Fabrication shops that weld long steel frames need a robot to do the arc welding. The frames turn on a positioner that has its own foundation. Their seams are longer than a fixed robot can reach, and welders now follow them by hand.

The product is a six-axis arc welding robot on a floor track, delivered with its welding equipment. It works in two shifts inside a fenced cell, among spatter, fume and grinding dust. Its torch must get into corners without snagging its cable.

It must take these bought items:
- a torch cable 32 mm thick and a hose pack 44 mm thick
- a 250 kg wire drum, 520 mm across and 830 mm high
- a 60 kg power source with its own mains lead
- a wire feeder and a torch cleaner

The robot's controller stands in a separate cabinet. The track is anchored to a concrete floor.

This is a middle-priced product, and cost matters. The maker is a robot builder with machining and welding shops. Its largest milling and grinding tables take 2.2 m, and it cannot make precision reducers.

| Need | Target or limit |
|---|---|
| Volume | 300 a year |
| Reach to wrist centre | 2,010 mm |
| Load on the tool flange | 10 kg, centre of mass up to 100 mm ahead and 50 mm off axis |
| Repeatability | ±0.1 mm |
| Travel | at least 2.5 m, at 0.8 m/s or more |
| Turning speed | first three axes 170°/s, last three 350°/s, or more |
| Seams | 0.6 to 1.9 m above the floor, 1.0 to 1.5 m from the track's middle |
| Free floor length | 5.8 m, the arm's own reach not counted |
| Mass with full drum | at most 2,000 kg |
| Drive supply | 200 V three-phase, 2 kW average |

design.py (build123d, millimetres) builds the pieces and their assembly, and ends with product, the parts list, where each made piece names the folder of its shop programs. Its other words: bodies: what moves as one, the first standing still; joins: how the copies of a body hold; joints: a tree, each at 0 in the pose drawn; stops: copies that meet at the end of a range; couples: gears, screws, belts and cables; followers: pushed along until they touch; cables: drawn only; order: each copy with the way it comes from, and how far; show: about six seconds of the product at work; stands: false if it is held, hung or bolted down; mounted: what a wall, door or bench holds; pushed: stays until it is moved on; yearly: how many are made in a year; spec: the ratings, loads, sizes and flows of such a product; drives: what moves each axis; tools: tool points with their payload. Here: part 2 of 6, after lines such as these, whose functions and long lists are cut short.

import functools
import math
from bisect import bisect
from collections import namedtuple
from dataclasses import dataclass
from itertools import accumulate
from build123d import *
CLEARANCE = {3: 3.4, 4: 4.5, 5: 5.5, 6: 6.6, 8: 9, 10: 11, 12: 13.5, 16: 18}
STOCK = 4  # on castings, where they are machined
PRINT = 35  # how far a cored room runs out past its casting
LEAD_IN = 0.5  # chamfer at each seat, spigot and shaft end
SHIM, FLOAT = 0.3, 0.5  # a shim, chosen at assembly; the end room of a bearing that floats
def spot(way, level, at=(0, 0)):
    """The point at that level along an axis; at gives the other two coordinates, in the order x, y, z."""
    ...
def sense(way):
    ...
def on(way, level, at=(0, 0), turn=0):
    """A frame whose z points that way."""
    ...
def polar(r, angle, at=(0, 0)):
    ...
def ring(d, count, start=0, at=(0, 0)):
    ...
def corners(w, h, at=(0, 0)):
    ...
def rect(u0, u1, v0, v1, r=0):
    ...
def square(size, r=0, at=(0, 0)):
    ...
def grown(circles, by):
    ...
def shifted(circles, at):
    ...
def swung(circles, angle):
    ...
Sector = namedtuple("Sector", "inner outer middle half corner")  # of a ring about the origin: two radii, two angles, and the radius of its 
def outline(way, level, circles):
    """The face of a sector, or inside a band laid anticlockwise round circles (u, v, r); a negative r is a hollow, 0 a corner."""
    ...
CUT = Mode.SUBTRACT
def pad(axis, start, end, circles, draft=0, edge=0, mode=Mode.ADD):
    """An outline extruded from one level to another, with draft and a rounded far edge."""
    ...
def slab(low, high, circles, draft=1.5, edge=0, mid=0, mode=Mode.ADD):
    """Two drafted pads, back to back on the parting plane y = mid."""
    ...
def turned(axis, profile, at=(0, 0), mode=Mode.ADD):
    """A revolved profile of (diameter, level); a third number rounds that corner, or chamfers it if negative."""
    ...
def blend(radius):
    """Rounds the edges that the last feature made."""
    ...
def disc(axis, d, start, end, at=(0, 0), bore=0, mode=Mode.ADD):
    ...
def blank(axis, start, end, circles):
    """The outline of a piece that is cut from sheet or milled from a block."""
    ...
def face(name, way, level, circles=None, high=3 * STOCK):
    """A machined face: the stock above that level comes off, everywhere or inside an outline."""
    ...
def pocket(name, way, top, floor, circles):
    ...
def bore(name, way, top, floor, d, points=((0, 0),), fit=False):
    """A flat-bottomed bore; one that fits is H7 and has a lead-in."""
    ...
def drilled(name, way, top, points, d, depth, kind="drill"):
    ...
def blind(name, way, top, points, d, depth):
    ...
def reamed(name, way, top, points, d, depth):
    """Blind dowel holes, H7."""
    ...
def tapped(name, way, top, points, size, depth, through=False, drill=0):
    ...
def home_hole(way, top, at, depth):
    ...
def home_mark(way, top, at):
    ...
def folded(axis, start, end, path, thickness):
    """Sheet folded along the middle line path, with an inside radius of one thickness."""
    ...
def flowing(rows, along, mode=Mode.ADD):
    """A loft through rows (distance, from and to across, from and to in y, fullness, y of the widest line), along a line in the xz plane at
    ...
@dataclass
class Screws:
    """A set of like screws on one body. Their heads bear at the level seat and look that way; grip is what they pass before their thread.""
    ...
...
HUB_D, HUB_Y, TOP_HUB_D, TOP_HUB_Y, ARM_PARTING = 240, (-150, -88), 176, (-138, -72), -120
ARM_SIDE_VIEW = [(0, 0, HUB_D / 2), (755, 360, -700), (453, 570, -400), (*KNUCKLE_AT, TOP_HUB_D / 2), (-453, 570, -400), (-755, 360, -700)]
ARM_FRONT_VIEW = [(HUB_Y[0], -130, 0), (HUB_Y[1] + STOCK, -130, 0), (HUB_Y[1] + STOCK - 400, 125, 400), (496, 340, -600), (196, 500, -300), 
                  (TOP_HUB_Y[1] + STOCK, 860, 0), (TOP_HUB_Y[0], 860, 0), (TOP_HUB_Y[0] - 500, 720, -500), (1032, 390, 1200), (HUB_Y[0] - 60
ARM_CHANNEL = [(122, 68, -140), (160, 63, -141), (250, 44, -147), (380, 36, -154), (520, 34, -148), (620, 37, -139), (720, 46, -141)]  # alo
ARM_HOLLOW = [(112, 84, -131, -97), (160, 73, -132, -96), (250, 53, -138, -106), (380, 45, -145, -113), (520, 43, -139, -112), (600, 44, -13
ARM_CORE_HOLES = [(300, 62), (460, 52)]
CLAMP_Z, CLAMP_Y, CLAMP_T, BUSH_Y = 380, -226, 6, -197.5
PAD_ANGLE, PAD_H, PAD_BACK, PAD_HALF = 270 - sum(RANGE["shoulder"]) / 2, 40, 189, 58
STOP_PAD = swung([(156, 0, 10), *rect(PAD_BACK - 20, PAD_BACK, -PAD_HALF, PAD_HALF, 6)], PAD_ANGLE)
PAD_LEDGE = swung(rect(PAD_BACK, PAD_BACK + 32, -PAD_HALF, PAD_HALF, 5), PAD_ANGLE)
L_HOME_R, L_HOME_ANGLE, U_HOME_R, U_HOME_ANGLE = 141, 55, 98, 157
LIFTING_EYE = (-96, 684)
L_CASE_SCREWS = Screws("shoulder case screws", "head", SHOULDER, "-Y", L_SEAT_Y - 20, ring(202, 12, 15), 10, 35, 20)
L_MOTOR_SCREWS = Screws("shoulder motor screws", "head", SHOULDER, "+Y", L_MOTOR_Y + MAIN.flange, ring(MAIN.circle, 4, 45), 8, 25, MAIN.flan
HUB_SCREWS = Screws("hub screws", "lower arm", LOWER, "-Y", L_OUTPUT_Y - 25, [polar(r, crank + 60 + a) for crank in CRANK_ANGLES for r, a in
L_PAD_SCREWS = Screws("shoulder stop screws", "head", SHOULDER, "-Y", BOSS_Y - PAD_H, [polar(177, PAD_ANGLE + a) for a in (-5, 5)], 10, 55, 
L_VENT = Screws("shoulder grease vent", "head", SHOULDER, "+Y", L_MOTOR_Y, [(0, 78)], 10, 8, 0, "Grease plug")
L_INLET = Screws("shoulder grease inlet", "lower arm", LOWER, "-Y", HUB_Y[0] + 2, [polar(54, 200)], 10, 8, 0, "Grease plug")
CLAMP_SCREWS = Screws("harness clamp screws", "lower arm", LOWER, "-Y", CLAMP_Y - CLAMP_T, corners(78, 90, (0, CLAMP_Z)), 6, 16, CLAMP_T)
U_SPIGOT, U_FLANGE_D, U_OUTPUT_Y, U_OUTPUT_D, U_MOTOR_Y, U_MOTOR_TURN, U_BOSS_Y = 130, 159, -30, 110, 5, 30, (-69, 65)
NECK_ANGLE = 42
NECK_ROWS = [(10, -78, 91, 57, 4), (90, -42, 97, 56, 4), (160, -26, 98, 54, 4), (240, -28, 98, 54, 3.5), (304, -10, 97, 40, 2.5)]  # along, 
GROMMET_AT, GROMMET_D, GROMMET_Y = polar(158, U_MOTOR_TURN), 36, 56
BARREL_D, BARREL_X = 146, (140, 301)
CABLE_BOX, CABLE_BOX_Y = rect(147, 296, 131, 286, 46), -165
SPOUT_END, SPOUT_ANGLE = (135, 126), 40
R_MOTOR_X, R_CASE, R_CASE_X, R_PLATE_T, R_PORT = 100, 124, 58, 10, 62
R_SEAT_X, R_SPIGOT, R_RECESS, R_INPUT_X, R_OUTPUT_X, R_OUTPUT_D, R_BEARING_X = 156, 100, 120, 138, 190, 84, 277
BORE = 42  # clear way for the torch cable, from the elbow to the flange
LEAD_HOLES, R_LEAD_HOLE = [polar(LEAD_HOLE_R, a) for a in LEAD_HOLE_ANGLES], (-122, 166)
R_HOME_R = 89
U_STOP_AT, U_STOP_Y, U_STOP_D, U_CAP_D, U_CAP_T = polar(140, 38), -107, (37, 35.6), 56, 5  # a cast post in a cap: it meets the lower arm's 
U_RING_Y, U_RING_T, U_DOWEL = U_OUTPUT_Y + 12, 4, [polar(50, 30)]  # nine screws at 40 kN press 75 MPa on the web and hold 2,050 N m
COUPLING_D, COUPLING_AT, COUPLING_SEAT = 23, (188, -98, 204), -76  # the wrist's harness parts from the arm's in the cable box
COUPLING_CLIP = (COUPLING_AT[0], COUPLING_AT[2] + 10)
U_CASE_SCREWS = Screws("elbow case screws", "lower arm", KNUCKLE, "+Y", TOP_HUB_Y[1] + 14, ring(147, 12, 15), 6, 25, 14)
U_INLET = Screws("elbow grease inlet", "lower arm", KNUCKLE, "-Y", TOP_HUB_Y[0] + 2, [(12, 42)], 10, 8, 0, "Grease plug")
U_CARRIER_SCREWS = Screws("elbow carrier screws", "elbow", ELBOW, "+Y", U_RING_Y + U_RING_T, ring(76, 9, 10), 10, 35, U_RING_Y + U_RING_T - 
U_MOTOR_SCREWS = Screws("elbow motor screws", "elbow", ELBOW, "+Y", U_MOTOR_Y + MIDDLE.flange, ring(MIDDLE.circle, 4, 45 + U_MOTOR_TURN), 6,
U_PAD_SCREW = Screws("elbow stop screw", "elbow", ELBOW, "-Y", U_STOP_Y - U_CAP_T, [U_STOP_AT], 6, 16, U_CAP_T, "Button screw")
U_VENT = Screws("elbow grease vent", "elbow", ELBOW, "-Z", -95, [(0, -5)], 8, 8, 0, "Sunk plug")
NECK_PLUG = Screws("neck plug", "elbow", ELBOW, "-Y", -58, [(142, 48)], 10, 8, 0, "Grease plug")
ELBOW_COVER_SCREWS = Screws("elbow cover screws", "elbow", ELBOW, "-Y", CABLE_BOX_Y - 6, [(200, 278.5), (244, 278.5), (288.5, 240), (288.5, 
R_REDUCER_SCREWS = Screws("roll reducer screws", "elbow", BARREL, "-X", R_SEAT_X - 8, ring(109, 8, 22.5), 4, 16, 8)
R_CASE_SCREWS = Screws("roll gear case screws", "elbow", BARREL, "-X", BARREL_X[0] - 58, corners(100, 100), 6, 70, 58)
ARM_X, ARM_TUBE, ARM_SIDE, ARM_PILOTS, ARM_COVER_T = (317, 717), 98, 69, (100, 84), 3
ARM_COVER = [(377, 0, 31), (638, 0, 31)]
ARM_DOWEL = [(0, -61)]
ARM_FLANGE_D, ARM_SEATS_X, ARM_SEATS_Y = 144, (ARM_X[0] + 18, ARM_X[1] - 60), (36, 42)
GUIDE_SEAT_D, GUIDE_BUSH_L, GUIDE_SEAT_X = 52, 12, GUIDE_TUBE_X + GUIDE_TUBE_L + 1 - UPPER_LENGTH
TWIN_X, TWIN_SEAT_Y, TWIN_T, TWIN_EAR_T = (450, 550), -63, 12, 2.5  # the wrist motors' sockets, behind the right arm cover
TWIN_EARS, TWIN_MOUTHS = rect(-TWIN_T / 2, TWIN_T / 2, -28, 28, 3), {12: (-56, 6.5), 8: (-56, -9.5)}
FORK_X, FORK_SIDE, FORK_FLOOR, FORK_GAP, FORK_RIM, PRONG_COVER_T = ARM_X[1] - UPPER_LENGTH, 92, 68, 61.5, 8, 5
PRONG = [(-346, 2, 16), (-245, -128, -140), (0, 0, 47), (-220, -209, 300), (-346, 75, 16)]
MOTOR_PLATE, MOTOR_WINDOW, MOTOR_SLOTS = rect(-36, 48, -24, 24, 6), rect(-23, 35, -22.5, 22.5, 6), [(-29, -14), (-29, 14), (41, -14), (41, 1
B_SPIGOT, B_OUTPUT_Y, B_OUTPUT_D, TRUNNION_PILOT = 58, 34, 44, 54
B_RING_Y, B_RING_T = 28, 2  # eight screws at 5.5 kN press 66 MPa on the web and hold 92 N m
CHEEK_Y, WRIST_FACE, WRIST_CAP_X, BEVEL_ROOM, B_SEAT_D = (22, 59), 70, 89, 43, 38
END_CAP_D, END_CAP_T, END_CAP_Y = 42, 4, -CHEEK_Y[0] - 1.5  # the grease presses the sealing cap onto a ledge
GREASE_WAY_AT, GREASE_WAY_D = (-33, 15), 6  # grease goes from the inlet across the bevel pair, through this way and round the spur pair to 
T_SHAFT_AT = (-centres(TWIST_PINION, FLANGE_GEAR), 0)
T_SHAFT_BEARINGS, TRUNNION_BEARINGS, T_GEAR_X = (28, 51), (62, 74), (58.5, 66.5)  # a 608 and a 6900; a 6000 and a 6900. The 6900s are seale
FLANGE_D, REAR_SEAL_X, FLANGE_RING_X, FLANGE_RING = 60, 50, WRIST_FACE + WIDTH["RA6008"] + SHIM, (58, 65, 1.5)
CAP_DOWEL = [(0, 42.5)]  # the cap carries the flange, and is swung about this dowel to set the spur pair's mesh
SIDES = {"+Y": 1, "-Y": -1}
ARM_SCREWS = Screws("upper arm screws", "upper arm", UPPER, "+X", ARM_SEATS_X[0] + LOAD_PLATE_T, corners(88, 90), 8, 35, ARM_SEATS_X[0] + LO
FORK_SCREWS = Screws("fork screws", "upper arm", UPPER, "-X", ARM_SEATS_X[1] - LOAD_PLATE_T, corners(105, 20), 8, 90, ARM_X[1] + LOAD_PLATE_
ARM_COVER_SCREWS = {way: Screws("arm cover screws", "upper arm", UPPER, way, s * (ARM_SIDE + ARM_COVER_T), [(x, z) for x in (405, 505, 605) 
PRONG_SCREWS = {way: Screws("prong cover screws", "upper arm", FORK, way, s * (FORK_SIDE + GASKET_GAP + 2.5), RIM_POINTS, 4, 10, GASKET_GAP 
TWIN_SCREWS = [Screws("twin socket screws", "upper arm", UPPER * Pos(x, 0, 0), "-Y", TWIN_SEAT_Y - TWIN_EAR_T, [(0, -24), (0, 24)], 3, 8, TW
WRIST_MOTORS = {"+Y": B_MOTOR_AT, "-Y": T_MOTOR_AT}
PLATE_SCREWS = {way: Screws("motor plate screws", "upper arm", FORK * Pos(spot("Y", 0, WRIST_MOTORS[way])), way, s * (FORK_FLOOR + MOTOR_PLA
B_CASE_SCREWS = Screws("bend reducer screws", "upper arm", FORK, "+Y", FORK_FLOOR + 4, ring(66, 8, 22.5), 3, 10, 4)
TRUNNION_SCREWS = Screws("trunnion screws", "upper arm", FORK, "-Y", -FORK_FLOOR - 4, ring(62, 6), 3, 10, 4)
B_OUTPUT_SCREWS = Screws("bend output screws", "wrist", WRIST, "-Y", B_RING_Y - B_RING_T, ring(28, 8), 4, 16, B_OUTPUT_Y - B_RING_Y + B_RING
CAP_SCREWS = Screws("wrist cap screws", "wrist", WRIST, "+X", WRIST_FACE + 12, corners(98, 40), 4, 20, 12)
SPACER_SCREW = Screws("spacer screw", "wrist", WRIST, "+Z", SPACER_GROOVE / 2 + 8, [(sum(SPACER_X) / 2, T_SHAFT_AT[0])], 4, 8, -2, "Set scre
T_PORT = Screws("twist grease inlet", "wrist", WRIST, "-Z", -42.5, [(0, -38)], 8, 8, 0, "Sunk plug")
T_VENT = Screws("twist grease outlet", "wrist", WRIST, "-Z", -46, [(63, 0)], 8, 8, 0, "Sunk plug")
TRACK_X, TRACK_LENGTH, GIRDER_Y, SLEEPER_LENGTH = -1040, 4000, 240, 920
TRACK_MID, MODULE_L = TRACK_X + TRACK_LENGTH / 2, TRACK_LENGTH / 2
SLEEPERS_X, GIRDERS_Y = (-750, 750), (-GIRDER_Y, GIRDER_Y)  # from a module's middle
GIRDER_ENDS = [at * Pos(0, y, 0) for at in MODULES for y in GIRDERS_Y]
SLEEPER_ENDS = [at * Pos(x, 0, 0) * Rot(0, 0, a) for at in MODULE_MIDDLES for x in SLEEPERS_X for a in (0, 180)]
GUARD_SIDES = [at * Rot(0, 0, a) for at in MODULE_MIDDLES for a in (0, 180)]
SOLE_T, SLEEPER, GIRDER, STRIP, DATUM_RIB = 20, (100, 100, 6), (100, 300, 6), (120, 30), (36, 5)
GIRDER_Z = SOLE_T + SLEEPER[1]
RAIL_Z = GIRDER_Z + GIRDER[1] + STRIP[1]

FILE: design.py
RAIL_W, RAIL_H, RAIL_PITCH, RAIL_LENGTH, BLOCK_W, BLOCK_H, BLOCK_THREAD = 34, 29, 80, 3840, 70, 48, 10  # size 35 rails with low blocks, tapped M8 x 10, and a rack as wide
RAIL_Y, RACK_Y = (GIRDER_Y + s * (DATUM_RIB[0] + RAIL_W) / 2 for s in (1, -1))  # each lies against a side of the datum rib
RAIL_HOLES = [(k + 0.5) * RAIL_PITCH - RAIL_LENGTH / 2 for k in range(RAIL_LENGTH // RAIL_PITCH)]
FACING = 3  # comes off the joint faces of bed and riser after welding
JOINT_T, JOINT_Y, JOINT_DOWEL_Z = 22, 72, 300
# Four buffers at each end take 1,000 J: the carriage brings 380, and its drive adds 260 over their stroke. Its home is where it touches the left ones.
STOP_X, STOP_T, STOP_W, STOP_H, BUFFER_L, BUFFER_Z, BUFFERS_Y = RAIL_LENGTH / 2 + 40, 40, 150, 96, 63, 64, (-42, 42)
CARRIAGE_X, CARRIAGE_Y, CARRIAGE_T, CARRIAGE_FACING, BLOCKS_X = (-590, 290), 318, 24, 1, (-500, 220)
STRIKER_T, STRIKER_H = 10, 64
STRIKERS_X = [x + s * STRIKER_T / 2 for s, x in zip((-1, 1), CARRIAGE_X)]
CARRIAGE_UNDER = RAIL_Z + BLOCK_H - 3  # the blocks' seats are sunk, which leaves a shoulder
CARRIAGE_Z = CARRIAGE_UNDER + CARRIAGE_T
TRAVEL = [TRACK_MID + s * (STOP_X - STOP_T / 2 - BUFFER_L - STRIKER_T) - x for s, x in zip((-1, 1), CARRIAGE_X)]
CHAIN_Y, CHAIN_OUTSIDE, CHAIN_INSIDE, TROUGH_W, TROUGH_T = -55, (170, 56), (150, 38), 180, 3  # twelve lines lie side by side in it, 136 together
CHAIN_END_L, CHAIN_FOOT = 80, 4
CHAIN_ENDS = {"bed": on("+Z", GIRDER_Z + TROUGH_T, (820, CHAIN_Y)), "carriage": on("-Z", CARRIAGE_UNDER, (-320, CHAIN_Y))}
TRACK_PINION_D = 120
TRACK_DRIVE_AT = (0, RACK_Y - RAIL_W / 2 - TRACK_PINION_D / 2)
TRACK_DRIVE = Pos(*TRACK_DRIVE_AT, CARRIAGE_UNDER)
DRIVE_PLATE_Y, DRIVE_PLATE_T, MESH_SLIDE, WASHER_T = (-78, 72), 12, 3, 2
JACK_Y, JACK_T, WIPER_H = (-134, -112), 20, 30
GUARD_Y, GUARD_T, GUARD_TOP, GUARD_EDGE, GUARD_SLOPE, GUARD_SEAM = SLEEPER_LENGTH / 2 + 10, 3, 566, 236, 34, 460
RISER, RISER_WALL, RISER_FOOT_T, RISER_TOP_T, RISER_OPENING = 430, 8, 17, 22, 200
RISER_Z = (CARRIAGE_Z + RISER_FOOT_T, FOOT_HEIGHT - RISER_TOP_T)
VENT_Z, VENT_SIZE = 717, 250
BEAM, BEAM_TOP, POST = (50, 100, 4), 836, (50, 50, 3)
BEAM_Y, FRONT_BEAM_X, REAR_BEAM_X = RISER / 2 + BEAM[0] / 2, (-1150, 200), (-1230, 700)
EAR_T, EARS = 10, [Rot(0, 0, a) * Pos(x, RISER / 2, BEAM_TOP - BEAM[1] / 2) * Rot(0, b, 0) for a in (180, 0) for x in (-170, 170) for b in (0, 180)]
DRUM_AT, DRUM_D, DRUM_H, TRAY_T = (-840, 0), 512, 828, 6
TRAY_HOLES = ring(440, 4)  # under the drum: they take the screws while the tray's edges are broken
POST_X, POST_TOP, MAST_X, MAST_TOP, JIB_X = -1085, 1527, -1130, 1905, (-1390, -680)
SOURCE_AT, FEEDER_AT, CLEANER_AT, TABLE_T = (-872, 450), (-915, 365, MAST_TOP + POST[1] + TRAY_T), (722, 240, 990), 8
# The hose pack slides over a saddle behind the robot, which swivels to face the wire unit and feeds it from the hanging loop
HOSE_D, HOSE_BEND, HOSE_GUIDE_H, HOSE_STUD, HOSE_POST_T = 44, 135, 75, 18, 20
HOSE_GUIDE_AT = (-295, 580, FOOT_HEIGHT + 275)
HOSE_GUIDE = Pos(HOSE_GUIDE_AT) * Rot(0, 0, 90)

LEVELLING_SCREWS = [Screws("levelling screws", "bed", at * Pos(0, SLEEPER_LENGTH / 2 - 85, 0), "+Z", 30, [(-88, -52), (88, 52)], 16, 30, 30 - SOLE_T, "Set screw") for at in SLEEPER_ENDS]
JOINT_SCREWS = [Screws("joint screws", "bed", at, "-X", -JOINT_T, [(JOINT_Y, z) for z in (160, 380)], 12, 40, JOINT_T) for at in GIRDER_ENDS]
BED_EARTHS = [Screws("earth screw", "bed", at, "-X", -JOINT_T - 1, [(JOINT_Y, 220)], 6, 12, 1) for at in GIRDER_ENDS[::2]]
RAIL_SCREWS = Screws("rail screws", "bed", FLOOR, "+Z", RAIL_Z + 17, [(TRACK_MID + x, y) for y in (-RAIL_Y, RAIL_Y) for x in RAIL_HOLES], 8, 30, 17)
RACK_SCREWS = Screws("rack screws", "bed", FLOOR, "+Z", RAIL_Z + 17, [(TRACK_MID + x, RACK_Y) for x in RAIL_HOLES], 8, 30, 17)
STOPS = [Pos(TRACK_MID + s * STOP_X, y, RAIL_Z) * Rot(0, 0, 90 + 90 * s) for s in (-1, 1) for y in GIRDERS_Y]
STOP_SCREWS = [Screws("end stop screws", "bed", at, "+Z", 50, [(0, -15), (0, 15)], 12, 70, 50) for at in STOPS]
STRIKER_HOLES = [(y, (RAIL_Z + BLOCK_H + CARRIAGE_Z) / 2) for y in (GIRDER_Y - STOP_W / 2 - 10, GIRDER_Y)]  # beside and between the buffers
STRIKER_SCREWS = [Screws("striker screws", "carriage", FLOOR, way, x + sense(way) * STRIKER_T, [(s * y, z) for s in (-1, 1) for y, z in STRIKER_HOLES], 8, 25, STRIKER_T) for way, x in zip(("-X", "+X"), CARRIAGE_X)]
GUARD_SCREWS = [Screws("guard screws", "bed", at, "+Y", GUARD_Y + GUARD_T, [(x + u, 505) for x in SLEEPERS_X for u in (-40, 40)], 6, 12, GUARD_T, "Button screw") for at in GUARD_SIDES]
SKIRT_SCREWS = [Screws("skirt screws", "bed", at, "+Y", GUARD_Y + GUARD_T, [(x, z) for x in SLEEPERS_X for z in (70, 400)], 6, 12, GUARD_T, "Button screw") for at in GUARD_SIDES]
CHAIN_SCREWS = {body: Screws("chain end screws", body, CHAIN_ENDS[body], "+Z", CHAIN_FOOT, corners(30, 120, (35, 0)), 5, length, CHAIN_FOOT) for body, length in (("bed", 8), ("carriage", 16))}
BLOCKS_AT = [(x, y) for x in BLOCKS_X for y in (-RAIL_Y, RAIL_Y)]
BLOCK_SCREWS = Screws("runner block screws", "carriage", FLOOR, "+Z", CARRIAGE_Z, [p for at in BLOCKS_AT for p in corners(50, 50, at)], 8, 30, CARRIAGE_Z - RAIL_Z - BLOCK_H)
TRACK_DRIVE_SCREWS = Screws("track drive screws", "carriage", TRACK_DRIVE, "+Z", 12, ring(150, 4, 45), 8, 25, 12)
TRACK_PINION_SCREWS = Screws("track pinion screws", "track pinion", TRACK_DRIVE, "-Z", -32, ring(50, 6), 8, 30, 18)
DRIVE_PLATE_SCREWS = Screws("drive plate screws", "carriage", TRACK_DRIVE, "-Z", -DRIVE_PLATE_T - WASHER_T, corners(240, 80, (0, -10)), 10, 35, DRIVE_PLATE_T + WASHER_T)
JACK_BLOCK_SCREWS = Screws("jack block screws", "carriage", TRACK_DRIVE, "-Z", -JACK_T, [(x, sum(JACK_Y) / 2) for x in (-20, 20)], 8, 35, JACK_T)
JACK_SCREW = Screws("jack screw", "carriage", TRACK_DRIVE, "-Y", DRIVE_PLATE_Y[0] - 50, [(0, -8)], 8, 50, JACK_Y[0] - DRIVE_PLATE_Y[0] + 50, "Set screw")
WIPER_SCREWS = Screws("wiper screws", "carriage", TRACK_DRIVE, "-Z", -DRIVE_PLATE_T - WIPER_H, corners(180, 20, (0, 30)), 4, 40, WIPER_H)
CARRIAGE_EARTH = Screws("earth screw", "carriage", FLOOR, "+Z", CARRIAGE_Z + 1, [(150, 40)], 6, 12, 1)
RISER_SCREWS = Screws("riser screws", "carriage", FLOOR, "+Z", RISER_Z[0], [(x, y) for x in (-248, 248) for y in (-170, 0, 170)], 12, 35, RISER_FOOT_T)
EAR_SCREWS = [Screws("ear screws", "carriage", at, "+Y", EAR_T, [(0, 76)], 10, 20, EAR_T) for at in EARS]
VALVE_SCREWS = Screws("air valve screws", "carriage", Pos(REAR_BEAM_X[1] - 17, BEAM_Y, BEAM_TOP - BEAM[1] / 2), "+Y", BEAM[0] / 2 + 35, [(0, 12), (0, 32)], 4, 40, 35)
VENT_SCREWS = Screws("vent cover screws", "carriage", FLOOR, "+X", RISER / 2 + 2, corners(226, 226, (0, VENT_Z)), 6, 12, 2, "Button screw")
SOURCE_SCREWS = Screws("power source screws", "carriage", Pos(*SOURCE_AT, BEAM_TOP + TRAY_T), "-Z", -TRAY_T, corners(620, 220), 8, 20, TRAY_T)
FEEDER_SCREWS = Screws("reel feeder screws", "carriage", Pos(FEEDER_AT), "-Z", -TRAY_T, corners(160, 140, (0, 20)), 8, 20, TRAY_T)
CLEANER_SCREWS = Screws("torch cleaner screws", "carriage", Pos(CLEANER_AT), "-Z", -TABLE_T, [(-40, 45), (40, 0), (40, 45)], 8, 20, TABLE_T)

# ---------------------------------------------------------------- the links: each is a skin less its cored room, then machined


@functools.cache
def base_skin():
    deck, (inner, outer), top = BASE_DECK[1], STOP_CHANNEL, BASE_BOSS + S_BUFFER_H
    with BuildPart() as ribs:
        turned("Z", [(207, BASE_BOSS), (370, BASE_BOSS), (370, top), (2 * outer - 5, top), (2 * (outer - STOCK), deck - 1),
                     (2 * (inner + STOCK), deck - 1), (2 * inner + 6, INNER_RIB_TOP), (209, INNER_RIB_TOP)])
        pad("Z", BASE_BOSS, BASE_TOP, Sector(90, 200, DOG_ANGLE, CHANNEL_HALF + ABUTMENT_HALF, 4), draft=2, mode=Mode.INTERSECT)
        for s in (1, -1):  # abutments of the buffers
            pad("Z", BASE_BOSS, top, Sector(inner + 1, 188, DOG_ANGLE + s * (CHANNEL_HALF + ABUTMENT_HALF - 1.5), ABUTMENT_HALF, 4), draft=2)
    with BuildPart() as skin:
        pad("Z", -STOCK, FOOT_T, square(FOOT_SIZE + 2, 30), draft=2, edge=2)
        turned("Z", [(0, 0), (394, 0), (387, BASE_TOP + STOCK), (366, BASE_TOP + STOCK), (360, deck, 8), (0, deck)])
        pad("Z", -STOCK, 140, rect(-121, 121, 152, 300, 8), draft=1.5, edge=4)  # tunnel to the connector box
        blend(4)
        pad("Z", -STOCK, 206, rect(-126, 126, 268, PANEL_Y + 5.8, 12), draft=1.1, edge=5)
        turned("Z", [(210, deck + 2), (359, deck + 2, 7), (365, BASE_TOP), (210, BASE_TOP)], mode=CUT)
        pad("Z", 130, BASE_TOP + STOCK, [(0, S_HOME_R, 14)], draft=3)
        add(ribs.part)
    return skin.part


@functools.cache
def base_room():
    with BuildPart() as room:
        pad("Z", 18, 126, rect(-100, 100, 90, 320, 10), draft=1.5, edge=6)
        disc("Z", 388, BASE_DECK[0] - 1, 140, mode=CUT)
        pad("Z", 18, 184, rect(-102, 102, 284, PANEL_Y + PRINT, 12), draft=1.5, edge=6)
        turned("Z", [(0, -PRINT), (358, -PRINT), (368, -STOCK), (362, BASE_DECK[0], 8), (198, BASE_DECK[0], 3), (194, BASE_UNDER - STOCK), (58, BASE_UNDER - STOCK), (52, BASE_BOSS + PRINT), (0, BASE_BOSS + PRINT)])
    return room.part


def make_base():
    with BuildPart() as base:
        add(base_skin())
        add(base_room(), mode=CUT)
        face("foot", "-Z", 0)
        bore("underside of the boss", "-Z", BASE_UNDER - 6, BASE_UNDER, 200)
        S_CARRIER_SCREWS.holes(from_joint=True)
        TUBE_SCREWS.tap()
        EARTH_SCREW.tap()
        S_DRAIN.tap(through=S_CARRIER_Z - BASE_UNDER)
        tapped("clip", "-Z", BASE_UNDER, [BASE_CLIP[:2]], 6, CLIP_STUD + 2)
        for angle in (0, 180):
            pocket("relief for a lever", "-Z", 0, 7, swung(FOOT_RELIEF, angle))
        reamed("foot dowels", "-Z", 0, FOOT_DOWELS, 12, 13)
        face("rim", "+Z", BASE_TOP, [(0, 0, S_HOME_R + 20)])
        bore("top of the boss", "+Z", BASE_BOSS + 6, BASE_BOSS, S_SPIGOT + 4)
        pocket("stop channel", "+Z", S_BUFFER_SCREWS.seat + 1, BASE_BOSS, Sector(*STOP_CHANNEL, DOG_ANGLE, CHANNEL_HALF, 9.5))
        S_BUFFER_SCREWS.tap()
        home_hole("+Z", BASE_TOP, (0, S_HOME_R), 10)
        bore("carrier pilot", "+Z", BASE_BOSS, S_CARRIER_Z, S_CARRIER_D, fit=True)
        bore("O-ring gland", "+Z", S_CARRIER_Z, S_CARRIER_Z - 4, TUBE_GLAND, fit=True)
        bore("centre tube pilot", "+Z", S_CARRIER_Z - 4, BASE_UNDER - 1, SEALS["Swivel seal"][0], fit=True)
        FOOT_SCREWS.holes(counterbore=4)
        face("connector plate face", "+Y", PANEL_Y)
        PANEL_SCREWS.tap()
    return base.part


@functools.cache
def upright_skin():
    with BuildPart() as upright:
        pad("Y", 0, BOSS_Y + 2, UPRIGHT, draft=1.5, edge=9)
        loft([outline("Y", 0, UPRIGHT), outline("Y", 164, BUTTRESS_END)], ruled=True)
        fillet(upright.faces().sort_by(Axis.Y)[-1].edges(), 6)
        turned("Y", [(0, -70), (2 * BOSS_R - 8, -70), (2 * BOSS_R - 10, BOSS_Y - 3), (0, BOSS_Y - 3)], SHOULDER_AT)
        pad("Y", -70, BOSS_Y, shifted(grown(STOP_PAD, 3), SHOULDER_AT), draft=3)
        pad("Y", -70, BOSS_Y, rect(-32, 10, 311, 332, 4), draft=3)  # pattern number pad
        pad("Y", 0, BOSS_Y + 3, shifted(swung([(112, 0, 14), (L_HOME_R, 0, 10)], L_HOME_ANGLE), SHOULDER_AT), draft=1.5)  # home lug
        turned("Y", [(0, -10), (232, -10), (226, 14, 12), (190, L_MOTOR_Y + STOCK, 6), (0, L_MOTOR_Y + STOCK)], SHOULDER_AT)
        turned("Y", [(0, L_MOTOR_Y + STOCK), (196, L_MOTOR_Y + STOCK, 4), (212, 200), (0, 200)], SHOULDER_AT, CUT)
    return upright.part


@functools.cache
def shoulder_room():
    with BuildPart() as room:
        turned("Y", [(0, BOSS_Y - PRINT), (214, BOSS_Y - PRINT), (217, BOSS_Y - 3), (214, L_SEAT_Y - STOCK, 3), (175, L_SEAT_Y - STOCK), (170, 8, 8), (104, 8), (100, L_MOTOR_Y + PRINT), (0, L_MOTOR_Y + PRINT)], SHOULDER_AT)
    return room.part


@functools.cache
def head_casting():
    with BuildPart() as hollow:
        loft([outline("Y", y, [(20, 160, 10), (x, 160, 10), top]) for y, x, top in ((-60, 97, (*SHOULDER_AT, 114)), (0, 99, (*SHOULDER_AT, 116)), (142, 66, (84, 290, 29)))], ruled=True)
        disc("Y", 236, -100, 200, SHOULDER_AT, mode=CUT)
        pad("Y", -100, 200, rect(-100, 300, 405, 700), mode=CUT)
    with BuildPart() as upright:
        add(upright_skin())
        pad("Y", -62, 200, [(-200, 150, 10), (32, 150, 10), (-18, 400, 60), (-14, 540, 10), (-200, 540, 10)], mode=CUT)  # room for the swivel motor and the harness
        pad("Z", 150, 700, square(178, 36, S_MOTOR_AT), mode=CUT)
        pad("Y", L_MOTOR_Y + 8, 200, rect(0, 110, 430, 600, 6), mode=CUT)
        add([hollow.part, shoulder_room()], mode=CUT)
    with BuildPart() as head:
        turned("Z", [(192, HEAD_UNDER - STOCK), (450, HEAD_UNDER - STOCK), (450, 183, 4), (404, 188, 10), (396, RIM_Z, 2), (370, RIM_Z), (378, 178, 8), (260, 178, 4), (254, 197, 5),
                     (204, 199, 4), (198, S_GEAR_TOP, 8), (60, S_GEAR_TOP), (60, 217), (166, 217, 3), (168, 179), (192, 179)])  # ring flange, rim, tray and gear housing
        slab(-22, 22, rect(-243, -210, HEAD_UNDER - 3, 180, 4), draft=3)  # home lug
        pad("X", 180, 210, RIM_WINDOW, mode=CUT)
        pad("Y", -140, BOSS_Y + 1, rect(150, 200, 260, 300, 6), draft=3, mode=CUT)  # room for the arm as it squeezes the stop
        pad("Z", 170, STOP_BOSS_TOP, [(-STOP_PIN_R, 22, 26), (-STOP_PIN_R, -22, 26), (-80, 0, 14)], draft=2, edge=4)  # boss of the stop block
        pad("Z", 176, S_MOTOR_Z + STOCK, square(136, 16, S_MOTOR_AT), draft=1)
        turned("Z", [(0, 150), (191, 150), (191, 178.5), (167, 178.5), (165, 216.5, 3), (0, 216.5)], mode=CUT)
        turned("Z", [(0, 192), (65, 192, 2), (66, 226), (100, 228, 4), (102, 280), (0, 280)], S_MOTOR_AT, CUT)
        pad("Y", -72, SIDE_BOX_Y - STOCK, grown(SIDE_BOX, 3), draft=1.1)
        loft([outline("Y", -88, rect(-174, -60, 207, 284, 8)), outline("Y", SIDE_BOX_Y + 3, rect(-93, -60, 212, 281, 8))])
        pad("Y", -74, BOSS_Y - PAD_H - 2, shifted(PAD_LEDGE, SHOULDER_AT), draft=1.1)
        pad("Y", -92, SIDE_BOX_Y - 10, grown(SIDE_BOX, -12), mode=CUT)
        pad("Z", 223, 272, [(-132, -70, 30), (-62, -168, 30)], mode=CUT)  # way from the tray into the side box
        with Locations(Pos(SLEEVE_EXIT) * Rot(0, SLEEVE_LEAN, 0)):
            Cylinder(SLEEVE_D / 2 + 1, 50, mode=CUT)
        add(upright.part)
    return head.part


def make_turning_head():
    with BuildPart() as head:
        add(head_casting())
        face("underside", "-Z", HEAD_UNDER)
        bore("swivel reducer pilot", "-Z", HEAD_UNDER, 183, S_SPIGOT, fit=True)
        bore("gear room", "-Z", 183, 220, 174)
        bore("seal seat", "-Z", 220, 228, SEALS["Swivel seal"][1], fit=True)
        bore("centre tube way", "-Z", 228, 238, 68)
        S_CASE_SCREWS.tap()
        reamed("stop pin", "-Z", HEAD_UNDER, [(-STOP_PIN_R, 0)], STOP_PIN[0], STOP_BOSS_TOP - HEAD_UNDER)
        STOP_BLOCK_SCREWS.tap()
        home_hole("-Z", HEAD_UNDER, (-S_HOME_R, 0), 16)
        tapped("equipment holes", "-Z", HEAD_UNDER, [polar(215, a) for a in (-30, 30, 60, 90)], 8, 23, through=True)
        face("deck", "+Z", DECK_Z, rect(-260, DECK_EDGE + 3, -230, 230, 10), high=6)
        DECK_SCREWS.tap()
        pocket("swivel motor face", "+Z", DECK_Z + 5, S_MOTOR_Z, square(138, 16, S_MOTOR_AT))
        bore("swivel motor pilot", "+Z", S_MOTOR_Z, S_MOTOR_Z - 8, MAIN.pilot, [S_MOTOR_AT], fit=True)
        S_MOTOR_SCREWS.tap()
        S_PORTS.port(16)
        tapped("clip", "+Z", S_GEAR_TOP, [(-HARNESS_CLIP_R, 0)], 6, CLIP_STUD + 2)
        bore("shoulder face", "-Y", BOSS_Y - 5, BOSS_Y, 2 * BOSS_R + 6, [SHOULDER_AT])
        bore("shoulder reducer recess", "-Y", BOSS_Y, L_SEAT_Y, L_FLANGE_D + 3, [SHOULDER_AT])
        bore("shoulder reducer pilot", "-Y", L_SEAT_Y, L_SEAT_Y + 14, L_SPIGOT, [SHOULDER_AT], fit=True)
        L_CASE_SCREWS.tap(SHOULDER_AT)
        L_PAD_SCREWS.tap(SHOULDER_AT)
        bore("upright plug seat", "-Y", BOSS_Y, UPRIGHT_PLUG.seat, 20, UPRIGHT_PLUG.points)
        UPRIGHT_PLUG.tap()
        blind("way to the home hole", "+Y", 0, [polar(L_HOME_R, L_HOME_ANGLE, SHOULDER_AT)], 9, 60)
        home_hole("-Y", BOSS_Y + 3, polar(L_HOME_R, L_HOME_ANGLE, SHOULDER_AT), 23)
        face("side cover face", "-Y", SIDE_BOX_Y, rect(-140, 240, 194, 360, 25))
        SIDE_SCREWS.tap()
        bore("shoulder motor face", "+Y", L_MOTOR_Y + 6, L_MOTOR_Y, 186, [SHOULDER_AT])
        bore("shoulder motor pilot", "+Y", L_MOTOR_Y, L_MOTOR_Y - 8, MAIN.pilot, [SHOULDER_AT], fit=True)
        L_MOTOR_SCREWS.tap(SHOULDER_AT)
        L_VENT.tap(SHOULDER_AT, through=26)
    return head.part


@functools.cache
def lower_arm_skin():
    with BuildPart() as skin:
        slab(-175, -60, ARM_SIDE_VIEW, mid=ARM_PARTING)
        pad("X", -130, 130, ARM_FRONT_VIEW, mode=Mode.INTERSECT)
        rims = [e for e in skin.edges(Select.NEW) if abs(e.start_point().Z - e.end_point().Z) > 0.1 or e.geom_type != GeomType.LINE]
        fillet(rims, 13)
        flowing([(z, -w, w, floor - 60, floor, 4, floor - 30) for z, w, floor in ARM_CHANNEL], 90, CUT)  # between the two edge ribs
        turned("Y", [(0, -80), (180, -80), (176, L_OUTPUT_Y + 10, 4), (0, L_OUTPUT_Y + 10)], mode=CUT)
        turned("Y", [(0, -60), (123, -60), (116, -108, 5), (0, -108)], KNUCKLE_AT, CUT)
        for x in (-39, 39):  # cheeks of the harness clamp
            pad("Y", -140, CLAMP_Y - STOCK, rect(x - 12, x + 12, CLAMP_Z - 66, CLAMP_Z + 66, 9), draft=1.5)
        slab(-131, -80, [(*LIFTING_EYE, 17), (-50, 690, 24), (-62, 722, 14)], edge=3, mid=ARM_PARTING)  # lifting lug, and the elbow's upper stop
        for r, angle in ((U_HOME_R, U_HOME_ANGLE), (90, 70)):
            pad("Y", ARM_PARTING, TOP_HUB_Y[1] + 3, [(*polar(76, angle, KNUCKLE_AT), 12), (*polar(r, angle, KNUCKLE_AT), 9)], draft=1.5)
    return skin.part


@functools.cache
def lower_arm_room():
    with BuildPart() as room:
        flowing([(z, -w, w, outer, inner, 3.5, (outer + inner) / 2) for z, w, outer, inner in ARM_HOLLOW], 90)
        for z, d in ARM_CORE_HOLES:
            pad("Y", -126, -104 + PRINT, [(0, z, d / 2 + 1)], draft=3)
    return room.part


def make_lower_arm():
    with BuildPart() as arm:
        add(lower_arm_skin())
        add(lower_arm_room(), mode=CUT)
        face("shoulder hub", "+Y", HUB_Y[1], [(0, 0, 210)])
        bore("shoulder reducer room", "+Y", HUB_Y[1], L_OUTPUT_Y + 5, L_SPIGOT + 4)
        bore("shoulder pilot", "+Y", L_OUTPUT_Y + 5, L_OUTPUT_Y, L_OUTPUT_D, fit=True)
        pocket("grease channel", "+Y", L_OUTPUT_Y, L_OUTPUT_Y - 3, [(0, 0, 7), (*L_INLET.points[0], 7)])
        face("elbow hub", "+Y", TOP_HUB_Y[1], [(*KNUCKLE_AT, 130)])
        bore("elbow pilot", "+Y", TOP_HUB_Y[1], -97, U_SPIGOT, [KNUCKLE_AT], fit=True)
        U_CASE_SCREWS.tap(KNUCKLE_AT)
        HUB_SCREWS.holes(counterbore=8)
        for plug, at in ((L_INLET, (0, 0)), (U_INLET, KNUCKLE_AT)):
            bore(f"{plug.name} seat", "-Y", plug.seat - 4, plug.seat, 20, plug.about(at))
            plug.tap(at, through=28)
        face("harness clamp", "-Y", CLAMP_Y)
        CLAMP_SCREWS.tap()
        drilled("lifting eye", "-Y", -132, [LIFTING_EYE], 13, 53)
        home_hole("+Y", HUB_Y[1], polar(L_HOME_R, L_HOME_ANGLE), 6)
        home_hole("+Y", TOP_HUB_Y[1], polar(U_HOME_R, U_HOME_ANGLE, KNUCKLE_AT), TOP_HUB_Y[1] - ARM_PARTING + 1)
        tapped("equipment holes", "+Y", -103, [(x, 372) for x in (-22, 22)], 6, 13, through=True)
    return arm.part

@functools.cache
def elbow_skin():
    x0, x1 = BARREL_X
    with BuildPart() as skin:
        flowing([(s, a, b, -t, t, n, 0) for s, a, b, t, n in NECK_ROWS], NECK_ANGLE)
        turned("Y", [(0, U_BOSS_Y[0] - STOCK), (186, U_BOSS_Y[0] - STOCK), (192, 0), (187, U_BOSS_Y[1], 7), (0, U_BOSS_Y[1])])
        blend(6)
        slab(-52, 52, rect(-107, -30, -16, 84, 8), edge=4)  # equipment pad
        blend(4)
        turned("X", [(0, x0 - 7), (BARREL_D - 14, x0 - 3), (BARREL_D, x0 + 24, 20), (BARREL_D, x1 + 3), (0, x1 + 7)], BARREL_AT)
        slab(-R_CASE / 2, R_CASE / 2, rect(x0 - 5, x0 + 24, ELBOW_OFFSET - 64, ELBOW_OFFSET + 64, 7), edge=4)
        pad("Y", 0, CABLE_BOX_Y - STOCK, grown(CABLE_BOX, 3), draft=1.1)
        pad("Y", 0, 46, grown(CABLE_BOX, 3), draft=4, edge=36)
        turned("Y", [(0, -30), (60, -30), (56, U_BOSS_Y[0], 3), (U_STOP_D[0], U_BOSS_Y[0], 3), (U_STOP_D[1] - 0.2, U_STOP_Y - 3), (0, U_STOP_Y - 3)], U_STOP_AT)
        pad("Y", -30, U_BOSS_Y[0] - 3, [(*polar(U_HOME_R, U_HOME_ANGLE), 11)], draft=2)
        slab(-10, 10, rect(x1 - 20, x1 + 4, ELBOW_OFFSET + 60, ELBOW_OFFSET + R_HOME_R + 11, 4), draft=3, edge=2)  # the roll's home lug
        pad("Y", -30, NECK_PLUG.seat - 3, [(*NECK_PLUG.points[0], 17)], draft=4)
        pad("Y", 30, GROMMET_Y + 3, [(*GROMMET_AT, 28)], draft=4)
        turned("Y", [(0, -80), (158, -80), (154, -38, 4), (0, -38)], mode=CUT)
        turned("Y", [(0, 9), (136, 9, 3), (140, 70), (0, 70)], mode=CUT)
    return skin.part


@functools.cache
def elbow_room():
    x0, x1 = BARREL_X
    with BuildPart() as room:
        flowing([(s, a, b, -t, t, 3.5, 0) for s, a, b, t in ((104, -26, 88, 46), (160, -17, 89, 45), (225, -16, 89, 44), (275, -5, 86, 34))], NECK_ANGLE)
        disc("X", BARREL_D - 4, 100, 330, BARREL_AT, mode=CUT)
        pad("Y", -60, -34, [(*U_STOP_AT, 42)], draft=8, edge=4, mode=CUT)  # a thick wall under the stop
        pad("Y", -70, 70, rect(90, x0 + 30, 120, 260), mode=CUT)
        turned("X", [(0, x0 - PRINT - 5), (92, x0 - PRINT), (92, 192), (126, 194, 5), (126, 268, 5), (110, 270), (110, x1 + PRINT), (0, x1 + PRINT + 5)], BARREL_AT)
        pad("Z", 104, 160, rect(202, 252, -30, 30, 18))  # way into the neck
        pad("Y", CABLE_BOX_Y - PRINT, -78, grown(CABLE_BOX, -12.5), draft=1)  # the cable box's wall grows from 13 at its mouth to 16, toward the risers
        pad("Y", -30, -90, rect(197, 265, 158, 242, 14))
        pad("Y", 20, GROMMET_Y + PRINT, [(*GROMMET_AT, 16)], draft=2)
        turned("Y", [(0, -60), (30, -60), (32, -8), (85, -8, 3), (87, 9), (84, PRINT), (0, PRINT)])  # through the web
    return room.part


def make_elbow_housing():
    x0, x1 = BARREL_X
    with BuildPart() as elbow:
        add(elbow_skin())
        add(elbow_room(), mode=CUT)
        bore("skirt", "-Y", U_BOSS_Y[0] - 6, U_BOSS_Y[0], 220)
        bore("elbow reducer room", "-Y", U_BOSS_Y[0], U_OUTPUT_Y - 4, U_FLANGE_D + 5)
        bore("carrier pilot", "-Y", U_OUTPUT_Y - 4, U_OUTPUT_Y, U_OUTPUT_D, fit=True)
        reamed("carrier dowel", "-Y", U_OUTPUT_Y, U_DOWEL, 6, 8)
        home_hole("-Y", U_BOSS_Y[0], polar(U_HOME_R, U_HOME_ANGLE), 10)
        bore("end of the stop", "-Y", U_STOP_Y - 5, U_STOP_Y, 42, [U_STOP_AT])
        bore("clip seat", "-Y", COUPLING_SEAT - 3, COUPLING_SEAT, 14, [COUPLING_CLIP])
        tapped("clip", "-Y", COUPLING_SEAT, [COUPLING_CLIP], 6, CLIP_STUD + 2)
        U_PAD_SCREW.tap()
        bore("neck plug seat", "-Y", NECK_PLUG.seat - 5, NECK_PLUG.seat, 34, NECK_PLUG.points)
        NECK_PLUG.tap(through=16)
        face("elbow cover face", "-Y", CABLE_BOX_Y)
        ELBOW_COVER_SCREWS.tap()
        bore("elbow motor room", "+Y", U_BOSS_Y[1] + 1, U_MOTOR_Y, 146)
        bore("elbow motor pilot", "+Y", U_MOTOR_Y, U_RING_Y, MIDDLE.pilot, fit=True)
        bore("pinion way", "+Y", U_RING_Y, U_OUTPUT_Y - 1, 38)
        U_CARRIER_SCREWS.holes()
        U_MOTOR_SCREWS.tap()
        U_VENT.port(49)
        bore("grommet face", "+Y", GROMMET_Y + 5, GROMMET_Y, 58, [GROMMET_AT])
        bore("grommet hole", "+Y", GROMMET_Y, 38, GROMMET_D, [GROMMET_AT])
        face("gear case face", "-X", x0, rect(-130, 130, 132, 340, 25), high=40)
        bore("roll reducer recess", "-X", x0, R_SEAT_X, R_RECESS, [BARREL_AT], fit=True)
        bore("roll reducer pilot", "-X", R_SEAT_X, 196, R_SPIGOT, [BARREL_AT], fit=True)
        R_REDUCER_SCREWS.tap(BARREL_AT)
        R_CASE_SCREWS.tap(BARREL_AT)
        drilled("roll motor lead hole", "-X", x0, [R_LEAD_HOLE], 21, 33)
        face("barrel front", "+X", x1)
        bore("roll bearing seat", "+X", x1, R_BEARING_X, SEAT["6820"], [BARREL_AT], fit=True)
        bore("roll bearing shoulder", "+X", R_BEARING_X, 266, 118, [BARREL_AT])
        home_hole("+X", x1, (0, ELBOW_OFFSET + R_HOME_R), 10)
    return elbow.part


SPOUT = Pos(spot("Y", SLEEVE_Y, SPOUT_END)) * Rot(0, -SPOUT_ANGLE, 0)


@functools.cache
def elbow_cover_skin():
    with BuildPart() as spout:
        turned("X", [(0, 0), (59, 0, 2), (59, 70, 20), (30, 110), (0, 110)])
    with BuildPart() as skin:
        pad("Y", CABLE_BOX_Y + 20, -231, rect(161, 284, 143, 274, 38), draft=5, edge=20)
        add(spout.part.moved(SPOUT))
        blend(10)
        split(bisect_by=Plane(on("-Y", CABLE_BOX_Y + 3)))
        pad("Y", CABLE_BOX_Y + 3, CABLE_BOX_Y - 8, CABLE_BOX, draft=2, edge=1)
    return skin.part


@functools.cache
def elbow_cover_room():
    with BuildPart() as room:
        pad("Y", CABLE_BOX_Y + 3, -226, rect(168, 277, 151, 266, 30), draft=5, edge=14)
        with Locations(SPOUT * Pos(30, 0, 0) * Rot(0, 90, 0)):
            Cylinder(SLEEVE_D / 2 + 0.5, 110)
    return room.part


def make_elbow_cover():
    with BuildPart() as cover:
        add(elbow_cover_skin())
        add(elbow_cover_room(), mode=CUT)
        face("joint face", "+Y", CABLE_BOX_Y)
        ELBOW_COVER_SCREWS.holes(counterbore=4, from_joint=True)
    return cover.part


@functools.cache
def upper_arm_skin():
    x0, x1 = ARM_X
    with BuildPart() as skin:
        turned("X", [(0, x0 - 7), (ARM_FLANGE_D, x0 - 3), (ARM_FLANGE_D, x0 + 19), (ARM_TUBE + 8, x0 + 22, 8), (ARM_TUBE, x0 + 100, 200), (ARM_TUBE, 632, 90), (146, x1 - 14, 6), (146, x1 + 3), (0, x1 + 7)])
        slab(-ARM_SIDE - 3, ARM_SIDE + 3, grown(ARM_COVER, 4), draft=2.5)  # cable channels
        blend(5)
        slab(-20, 20, rect(x0, x1, 20, 66, 12), draft=3, edge=11)  # spine
        blend(6)
        slab(-14, 14, [(x0 + 12, -56, 11), (x0 + 44, -36, 30), (x0 + 116, -32, 11), (x0 + 12, 0, 11)], draft=3, edge=9)  # gusset
        blend(4)
        slab(-10, 10, rect(x0 - 4, x0 + 16, 60, R_HOME_R + 11, 4), draft=3, edge=2)  # home lug
    return skin.part


@functools.cache
def upper_arm_room():
    x0, x1 = ARM_X
    with BuildPart() as room:
        turned("X", [(0, x0 - PRINT - 5), (93, x0 - PRINT), (93, x0 + 22), (84, x0 + 100), (84, 640), (70, 690), (70, x1 + PRINT), (0, x1 + PRINT + 5)])
        slab(-ARM_SIDE - PRINT, ARM_SIDE + PRINT, rect(362, 650, -20, 20, 16))
    return room.part


def make_upper_arm():
    x0, x1 = ARM_X
    with BuildPart() as arm:
        add(upper_arm_skin())
        add(upper_arm_room(), mode=CUT)
        for way, s in SIDES.items():
            face("cover face", way, s * ARM_SIDE, rect(x0 + 23, 690, -70, 70, 10), high=6)
            ARM_COVER_SCREWS[way].tap()
            pocket("fork screw seats", way, s * ARM_SIDE, s * ARM_SEATS_Y[1], rect(622, ARM_SEATS_X[1], -23.5, 23.5, 5.5))
            for z0, z1 in ((32, 70), (-70, -32)):
                pocket("flange screw seat", way, s * ARM_SIDE, s * ARM_SEATS_Y[0], rect(ARM_SEATS_X[0], ARM_SEATS_X[0] + 16, z0, z1, 5.5))
        for x, fixing in zip(TWIN_X, TWIN_SCREWS):
            pocket("twin socket seat", "-Y", -ARM_SIDE, TWIN_SEAT_Y, shifted(grown(TWIN_EARS, 0.5), (x, 0)))
            fixing.tap((x, 0))
        face("rear flange", "-X", x0)
        home_hole("-X", x0, (0, R_HOME_R), 17)
        bore("roll shaft pilot", "-X", x0, x0 + 5, ARM_PILOTS[0], fit=True)
        ARM_SCREWS.holes(from_joint=True)
        bore("ways for the driver", "-X", x0, x0 + 56, 8, FORK_SCREWS.points)
        reamed("rear dowel", "-X", x0, ARM_DOWEL, 6, 9)
        face("front flange", "+X", x1)
        bore("fork pilot", "+X", x1, x1 - 5, ARM_PILOTS[1], fit=True)
        FORK_SCREWS.holes(from_joint=True)
        reamed("front dowel", "+X", x1, ARM_DOWEL, 6, 9)
    return arm.part


@functools.cache
def fork_skin():
    with BuildPart() as skin:
        slab(-FORK_SIDE - 3, FORK_SIDE + 3, grown(PRONG, 1.8), draft=1.1)
        turned("X", [(0, FORK_X - 7), (146, FORK_X - 3), (146, FORK_X + 16, 12), (104, -312, 60), (58, -268, 4), (0, -262)])
        blend(3)
        for s in (1, -1):
            pad("Y", s * (FORK_SIDE + 4), s * (FORK_FLOOR + 3), grown(PRONG, -FORK_RIM - 2), draft=2, edge=3, mode=CUT)
    return skin.part


FORK_SLOT = [(-164, 0, 46), (-60, 20 - FORK_GAP, 20), (80, 5 - FORK_GAP, 5), (80, FORK_GAP - 5, 5), (-60, FORK_GAP - 20, 20)]


@functools.cache
def fork_room():
    with BuildPart() as room:
        pad("Y", -60, 60, rect(-350, -219, 30, 84, 8))  # motor room
        turned("X", [(0, FORK_X - PRINT - 5), (70, FORK_X - PRINT), (70, -336), (BORE + 1, -310), (BORE + 1, -190), (0, -190)])
        pad("Y", -30, 30, [(-328, -22, 16), (-300, -10, 14), (-316, 35, 5), (-345, 35, 5)])
        for way, s in SIDES.items():
            u, v = WRIST_MOTORS[way]
            pad("Y", s * 50, s * (FORK_FLOOR + 20), rect(u - 19, u + 31, v - 19, v + 19, 6), draft=2)
    return room.part


@functools.cache
def fork_casting():
    with BuildPart() as fork:
        add(fork_skin())
        pad("Z", -80, 120, FORK_SLOT, mode=CUT)
        blend(6)
        add(fork_room(), mode=CUT)
    return fork.part


def make_fork():
    with BuildPart() as fork:
        add(fork_casting())
        for way, s in SIDES.items():
            face("cover face", way, s * FORK_SIDE)
            pocket("belt room", way, s * FORK_SIDE, s * FORK_FLOOR, grown(PRONG, -FORK_RIM))
            pocket("motor window", way, s * FORK_FLOOR, s * 58, shifted(MOTOR_WINDOW, WRIST_MOTORS[way]))
            bore("bend axis pilot", way, s * FORK_FLOOR, s * (FORK_GAP - 2), B_SPIGOT if s > 0 else TRUNNION_PILOT, fit=True)
            PRONG_SCREWS[way].tap()
            PLATE_SCREWS[way].tap(WRIST_MOTORS[way])
        B_CASE_SCREWS.tap(through=FORK_FLOOR - FORK_GAP)
        TRUNNION_SCREWS.tap(through=FORK_FLOOR - FORK_GAP)
        home_mark("+X", 47.6, (FORK_GAP + 4, 0))
        face("flange", "-X", FORK_X)
        bore("centring ring seat", "-X", FORK_X, FORK_X + 5, ARM_PILOTS[1], fit=True)
        bore("guide tube seat", "-X", -320, GUIDE_SEAT_X, GUIDE_SEAT_D)
        tapped(FORK_SCREWS.name, "-X", FORK_X, FORK_SCREWS.points, FORK_SCREWS.size, FORK_SCREWS.depth)
        reamed("dowel", "-X", FORK_X, ARM_DOWEL, 6, 8)
    return fork.part


@functools.cache
def wrist_skin():
    with BuildPart() as skin:
        slab(-CHEEK_Y[1] - 3, CHEEK_Y[1] + 3, [(0, 0, 44), (WRIST_FACE - 4, -23, 9), (WRIST_FACE - 4, 23, 9)], edge=7)
        turned("X", [(0, 24), (68, 24), (94, 46, 20), (94, WRIST_FACE + 3), (0, WRIST_FACE + 7)])
        turned("Y", [(0, 40), (53, 40, 4), (56, 70), (0, 70)], mode=CUT)
        turned("Y", [(0, -30), (33, -30, 4), (36, -70), (0, -70)], mode=CUT)
    return skin.part


@functools.cache
def wrist_room():
    with BuildPart() as room:
        slab(-CHEEK_Y[0], CHEEK_Y[0], rect(-70, 44, -75, 75, 10), edge=6)
        turned("X", [(0, 30), (38, 30), (38, WRIST_FACE + 25), (0, WRIST_FACE + 28)])
    return room.part


def make_wrist_body():
    inner, outer = CHEEK_Y
    with BuildPart() as wrist:
        add(wrist_skin())
        add(wrist_room(), mode=CUT)
        face("left cheek", "+Y", outer)
        bore("bend reducer room", "+Y", outer, B_OUTPUT_Y + 3, B_SPIGOT + 3)
        bore("bend output pilot", "+Y", B_OUTPUT_Y + 3, B_OUTPUT_Y, B_OUTPUT_D, fit=True)
        B_OUTPUT_SCREWS.holes(from_joint=True)
        face("right cheek", "-Y", -outer)
        bore("trunnion bearing seat", "-Y", -outer, 7 - outer, SEAT["6808"], fit=True)
        bore("bearing shoulder", "-Y", 7 - outer, 7.6 - outer, 48)
        bore("bevel room", "-Y", 7.6 - outer, END_CAP_Y - END_CAP_T - LEAD_IN, BEVEL_ROOM, fit=True)
        bore("sealing cap seat", "-Y", END_CAP_Y - END_CAP_T - LEAD_IN, END_CAP_Y, END_CAP_D)
        bore("sealing cap ledge", "-Y", END_CAP_Y, 2 - inner, B_SEAT_D)
        bore("output screw seats", "-Y", inner - 2, B_RING_Y, B_SEAT_D)
        face("front", "+X", WRIST_FACE)
        bore("grease way", "+X", WRIST_FACE, 10, GREASE_WAY_D, [GREASE_WAY_AT])
        bore("gear room", "+X", WRIST_FACE, T_GEAR_X[0] - 1, 73)
        bore("rear seal seat", "+X", T_GEAR_X[0] - 1, REAR_SEAL_X, SEALS["Liner seal"][1], fit=True)
        bore("rear seal shoulder", "+X", REAR_SEAL_X, REAR_SEAL_X - 1, 50)
        bore("torch cable way", "+X", REAR_SEAL_X - 1, 36, BORE + 1)
        bore("pinion room", "+X", WRIST_FACE, T_GEAR_X[0] - 1, 24, [T_SHAFT_AT])
        bore("twist shaft bearing seat", "+X", T_GEAR_X[0] - 1, T_SHAFT_BEARINGS[0], SEAT["608"], [T_SHAFT_AT], fit=True)
        drilled("twist shaft way", "+X", T_SHAFT_BEARINGS[0], [T_SHAFT_AT], 17, 11)
        reamed("cap dowel", "+X", WRIST_FACE, CAP_DOWEL, 4, 5)
        CAP_SCREWS.tap()
        drilled("way to the spacer screw", "+Z", 37, SPACER_SCREW.points, 5, 37 - SPACER_SCREW.joint)
        SPACER_SCREW.tap(through=10)
        T_PORT.port(23)
        T_VENT.port(11)
        home_mark("+Y", outer, (52, 0))
    return wrist.part


# ---------------------------------------------------------------- covers, plates and milled pieces


def socket_cut(span):
    return rect(-17.5, 17.5, 8.5 - span / 2, span / 2 - 8.5, 3)


def make_connector_plate():
    with BuildPart() as plate:
        blank("Y", PANEL_FACE - PANEL_T, PANEL_FACE, PANEL)
        for at, span in zip(SOCKETS_AT, SOCKET_SPANS):
            pad("Y", PANEL_Y, PANEL_FACE, shifted(socket_cut(span), at), mode=CUT)
        PANEL_SCREWS.holes()
        SOCKET_SCREWS.tap(through=PANEL_T)
        drilled("standoffs", "+Y", PANEL_FACE, BOARD_SCREWS.points, STANDOFF_D, PANEL_T, "fitted drill")
    return plate.part


def make_connector_gasket():
    with BuildPart() as gasket:
        blank("Y", PANEL_Y, PANEL_Y + GASKET_T, PANEL)
        pad("Y", PANEL_Y, PANEL_FACE, PANEL_WINDOW, mode=CUT)
        PANEL_SCREWS.holes()
    return gasket.part


def make_battery_board():
    with BuildPart() as board:
        blank("Z", 0, 1.6, rect(-BOARD_SIZE[0] / 2, BOARD_SIZE[0] / 2, -BOARD_SIZE[1] / 2, BOARD_SIZE[1] / 2))
        drilled("screws", "+Z", 1.6, corners(*BOARD_HOLES), 3.2, 1.6)
        drilled("cell holder", "+Z", 1.6, [(CELL_AT[0] + x, CELL_AT[1] + y) for x, y in CELL_RIVETS], 2.6, 1.6)
    return board.part


HOOD_X, HOOD_Y, HOOD_TOP = (-152, -78), (-52, 34), 334


def make_deck_cover():
    with BuildPart() as cover:
        blank("Z", DECK_Z, DECK_Z + DECK_T, [(0, 0, 198)])
        pad("Z", DECK_Z, DECK_Z + DECK_T, rect(DECK_EDGE, 200, -200, 200), mode=CUT)
        pad("Z", DECK_Z, DECK_Z + DECK_T, rect(HOOD_X[0] + 2, 0, HOOD_Y[0] + 5, HOOD_Y[1] - 5, 10), mode=CUT)
        DECK_SCREWS.holes()
    return cover.part


def make_harness_hood():
    with BuildPart() as hood:
        folded("X", *HOOD_X, [(HOOD_Y[0], DECK_Z + DECK_T), (HOOD_Y[0], HOOD_TOP), (HOOD_Y[1], HOOD_TOP), (HOOD_Y[1], DECK_Z + DECK_T)], DECK_T)
    return hood.part


def make_side_cover():
    with BuildPart() as cover:
        blank("Y", SIDE_BOX_Y, SIDE_BOX_Y - DECK_T, SIDE_BOX)
        SIDE_SCREWS.holes()
        drilled("blanking plug", "+Y", SIDE_BOX_Y, [SIDE_PLUG_AT], SIDE_PLUG_D, DECK_T)
    return cover.part


def in_the_channel(middle, half, play, corner):
    return Sector(STOP_CHANNEL[0] + play, STOP_CHANNEL[1] - play, middle, half, corner)


def make_stop_dog():  # the head, just over it, keeps it in its channel
    with BuildPart() as dog:
        blank("Z", BASE_BOSS, HEAD_UNDER - FLOAT, in_the_channel(DOG_ANGLE, DOG_HALF, 0.3, 3))
    return dog.part


def make_stop_block():
    with BuildPart() as block:
        blank("Z", STOP_BLOCK_Z, HEAD_UNDER, in_the_channel(180, DOG_HALF, 0.3, 3))
        STOP_BLOCK_SCREWS.holes(counterbore=STOP_BLOCK_SCREWS.seat - STOP_BLOCK_Z)
        reamed("stop pin", "-Z", STOP_BLOCK_Z, [(-STOP_PIN_R, 0)], STOP_PIN[0], STOP_BLOCK_T)
    return block.part


def make_swivel_buffer():  # it bulges upward, into the room under the head
    with BuildPart() as cushion:
        blank("Z", -S_BUFFER_H / 2, S_BUFFER_H / 2, in_the_channel(0, S_BUFFER_HALF, 2, 8))
        drilled("screw", "+Z", S_BUFFER_H / 2, [polar(STOP_PIN_R, S_BUFFER_HALF - S_BUFFER_SCREW_ANGLE)], CLEARANCE[S_BUFFER_SCREWS.size], S_BUFFER_H)
    return cushion.part
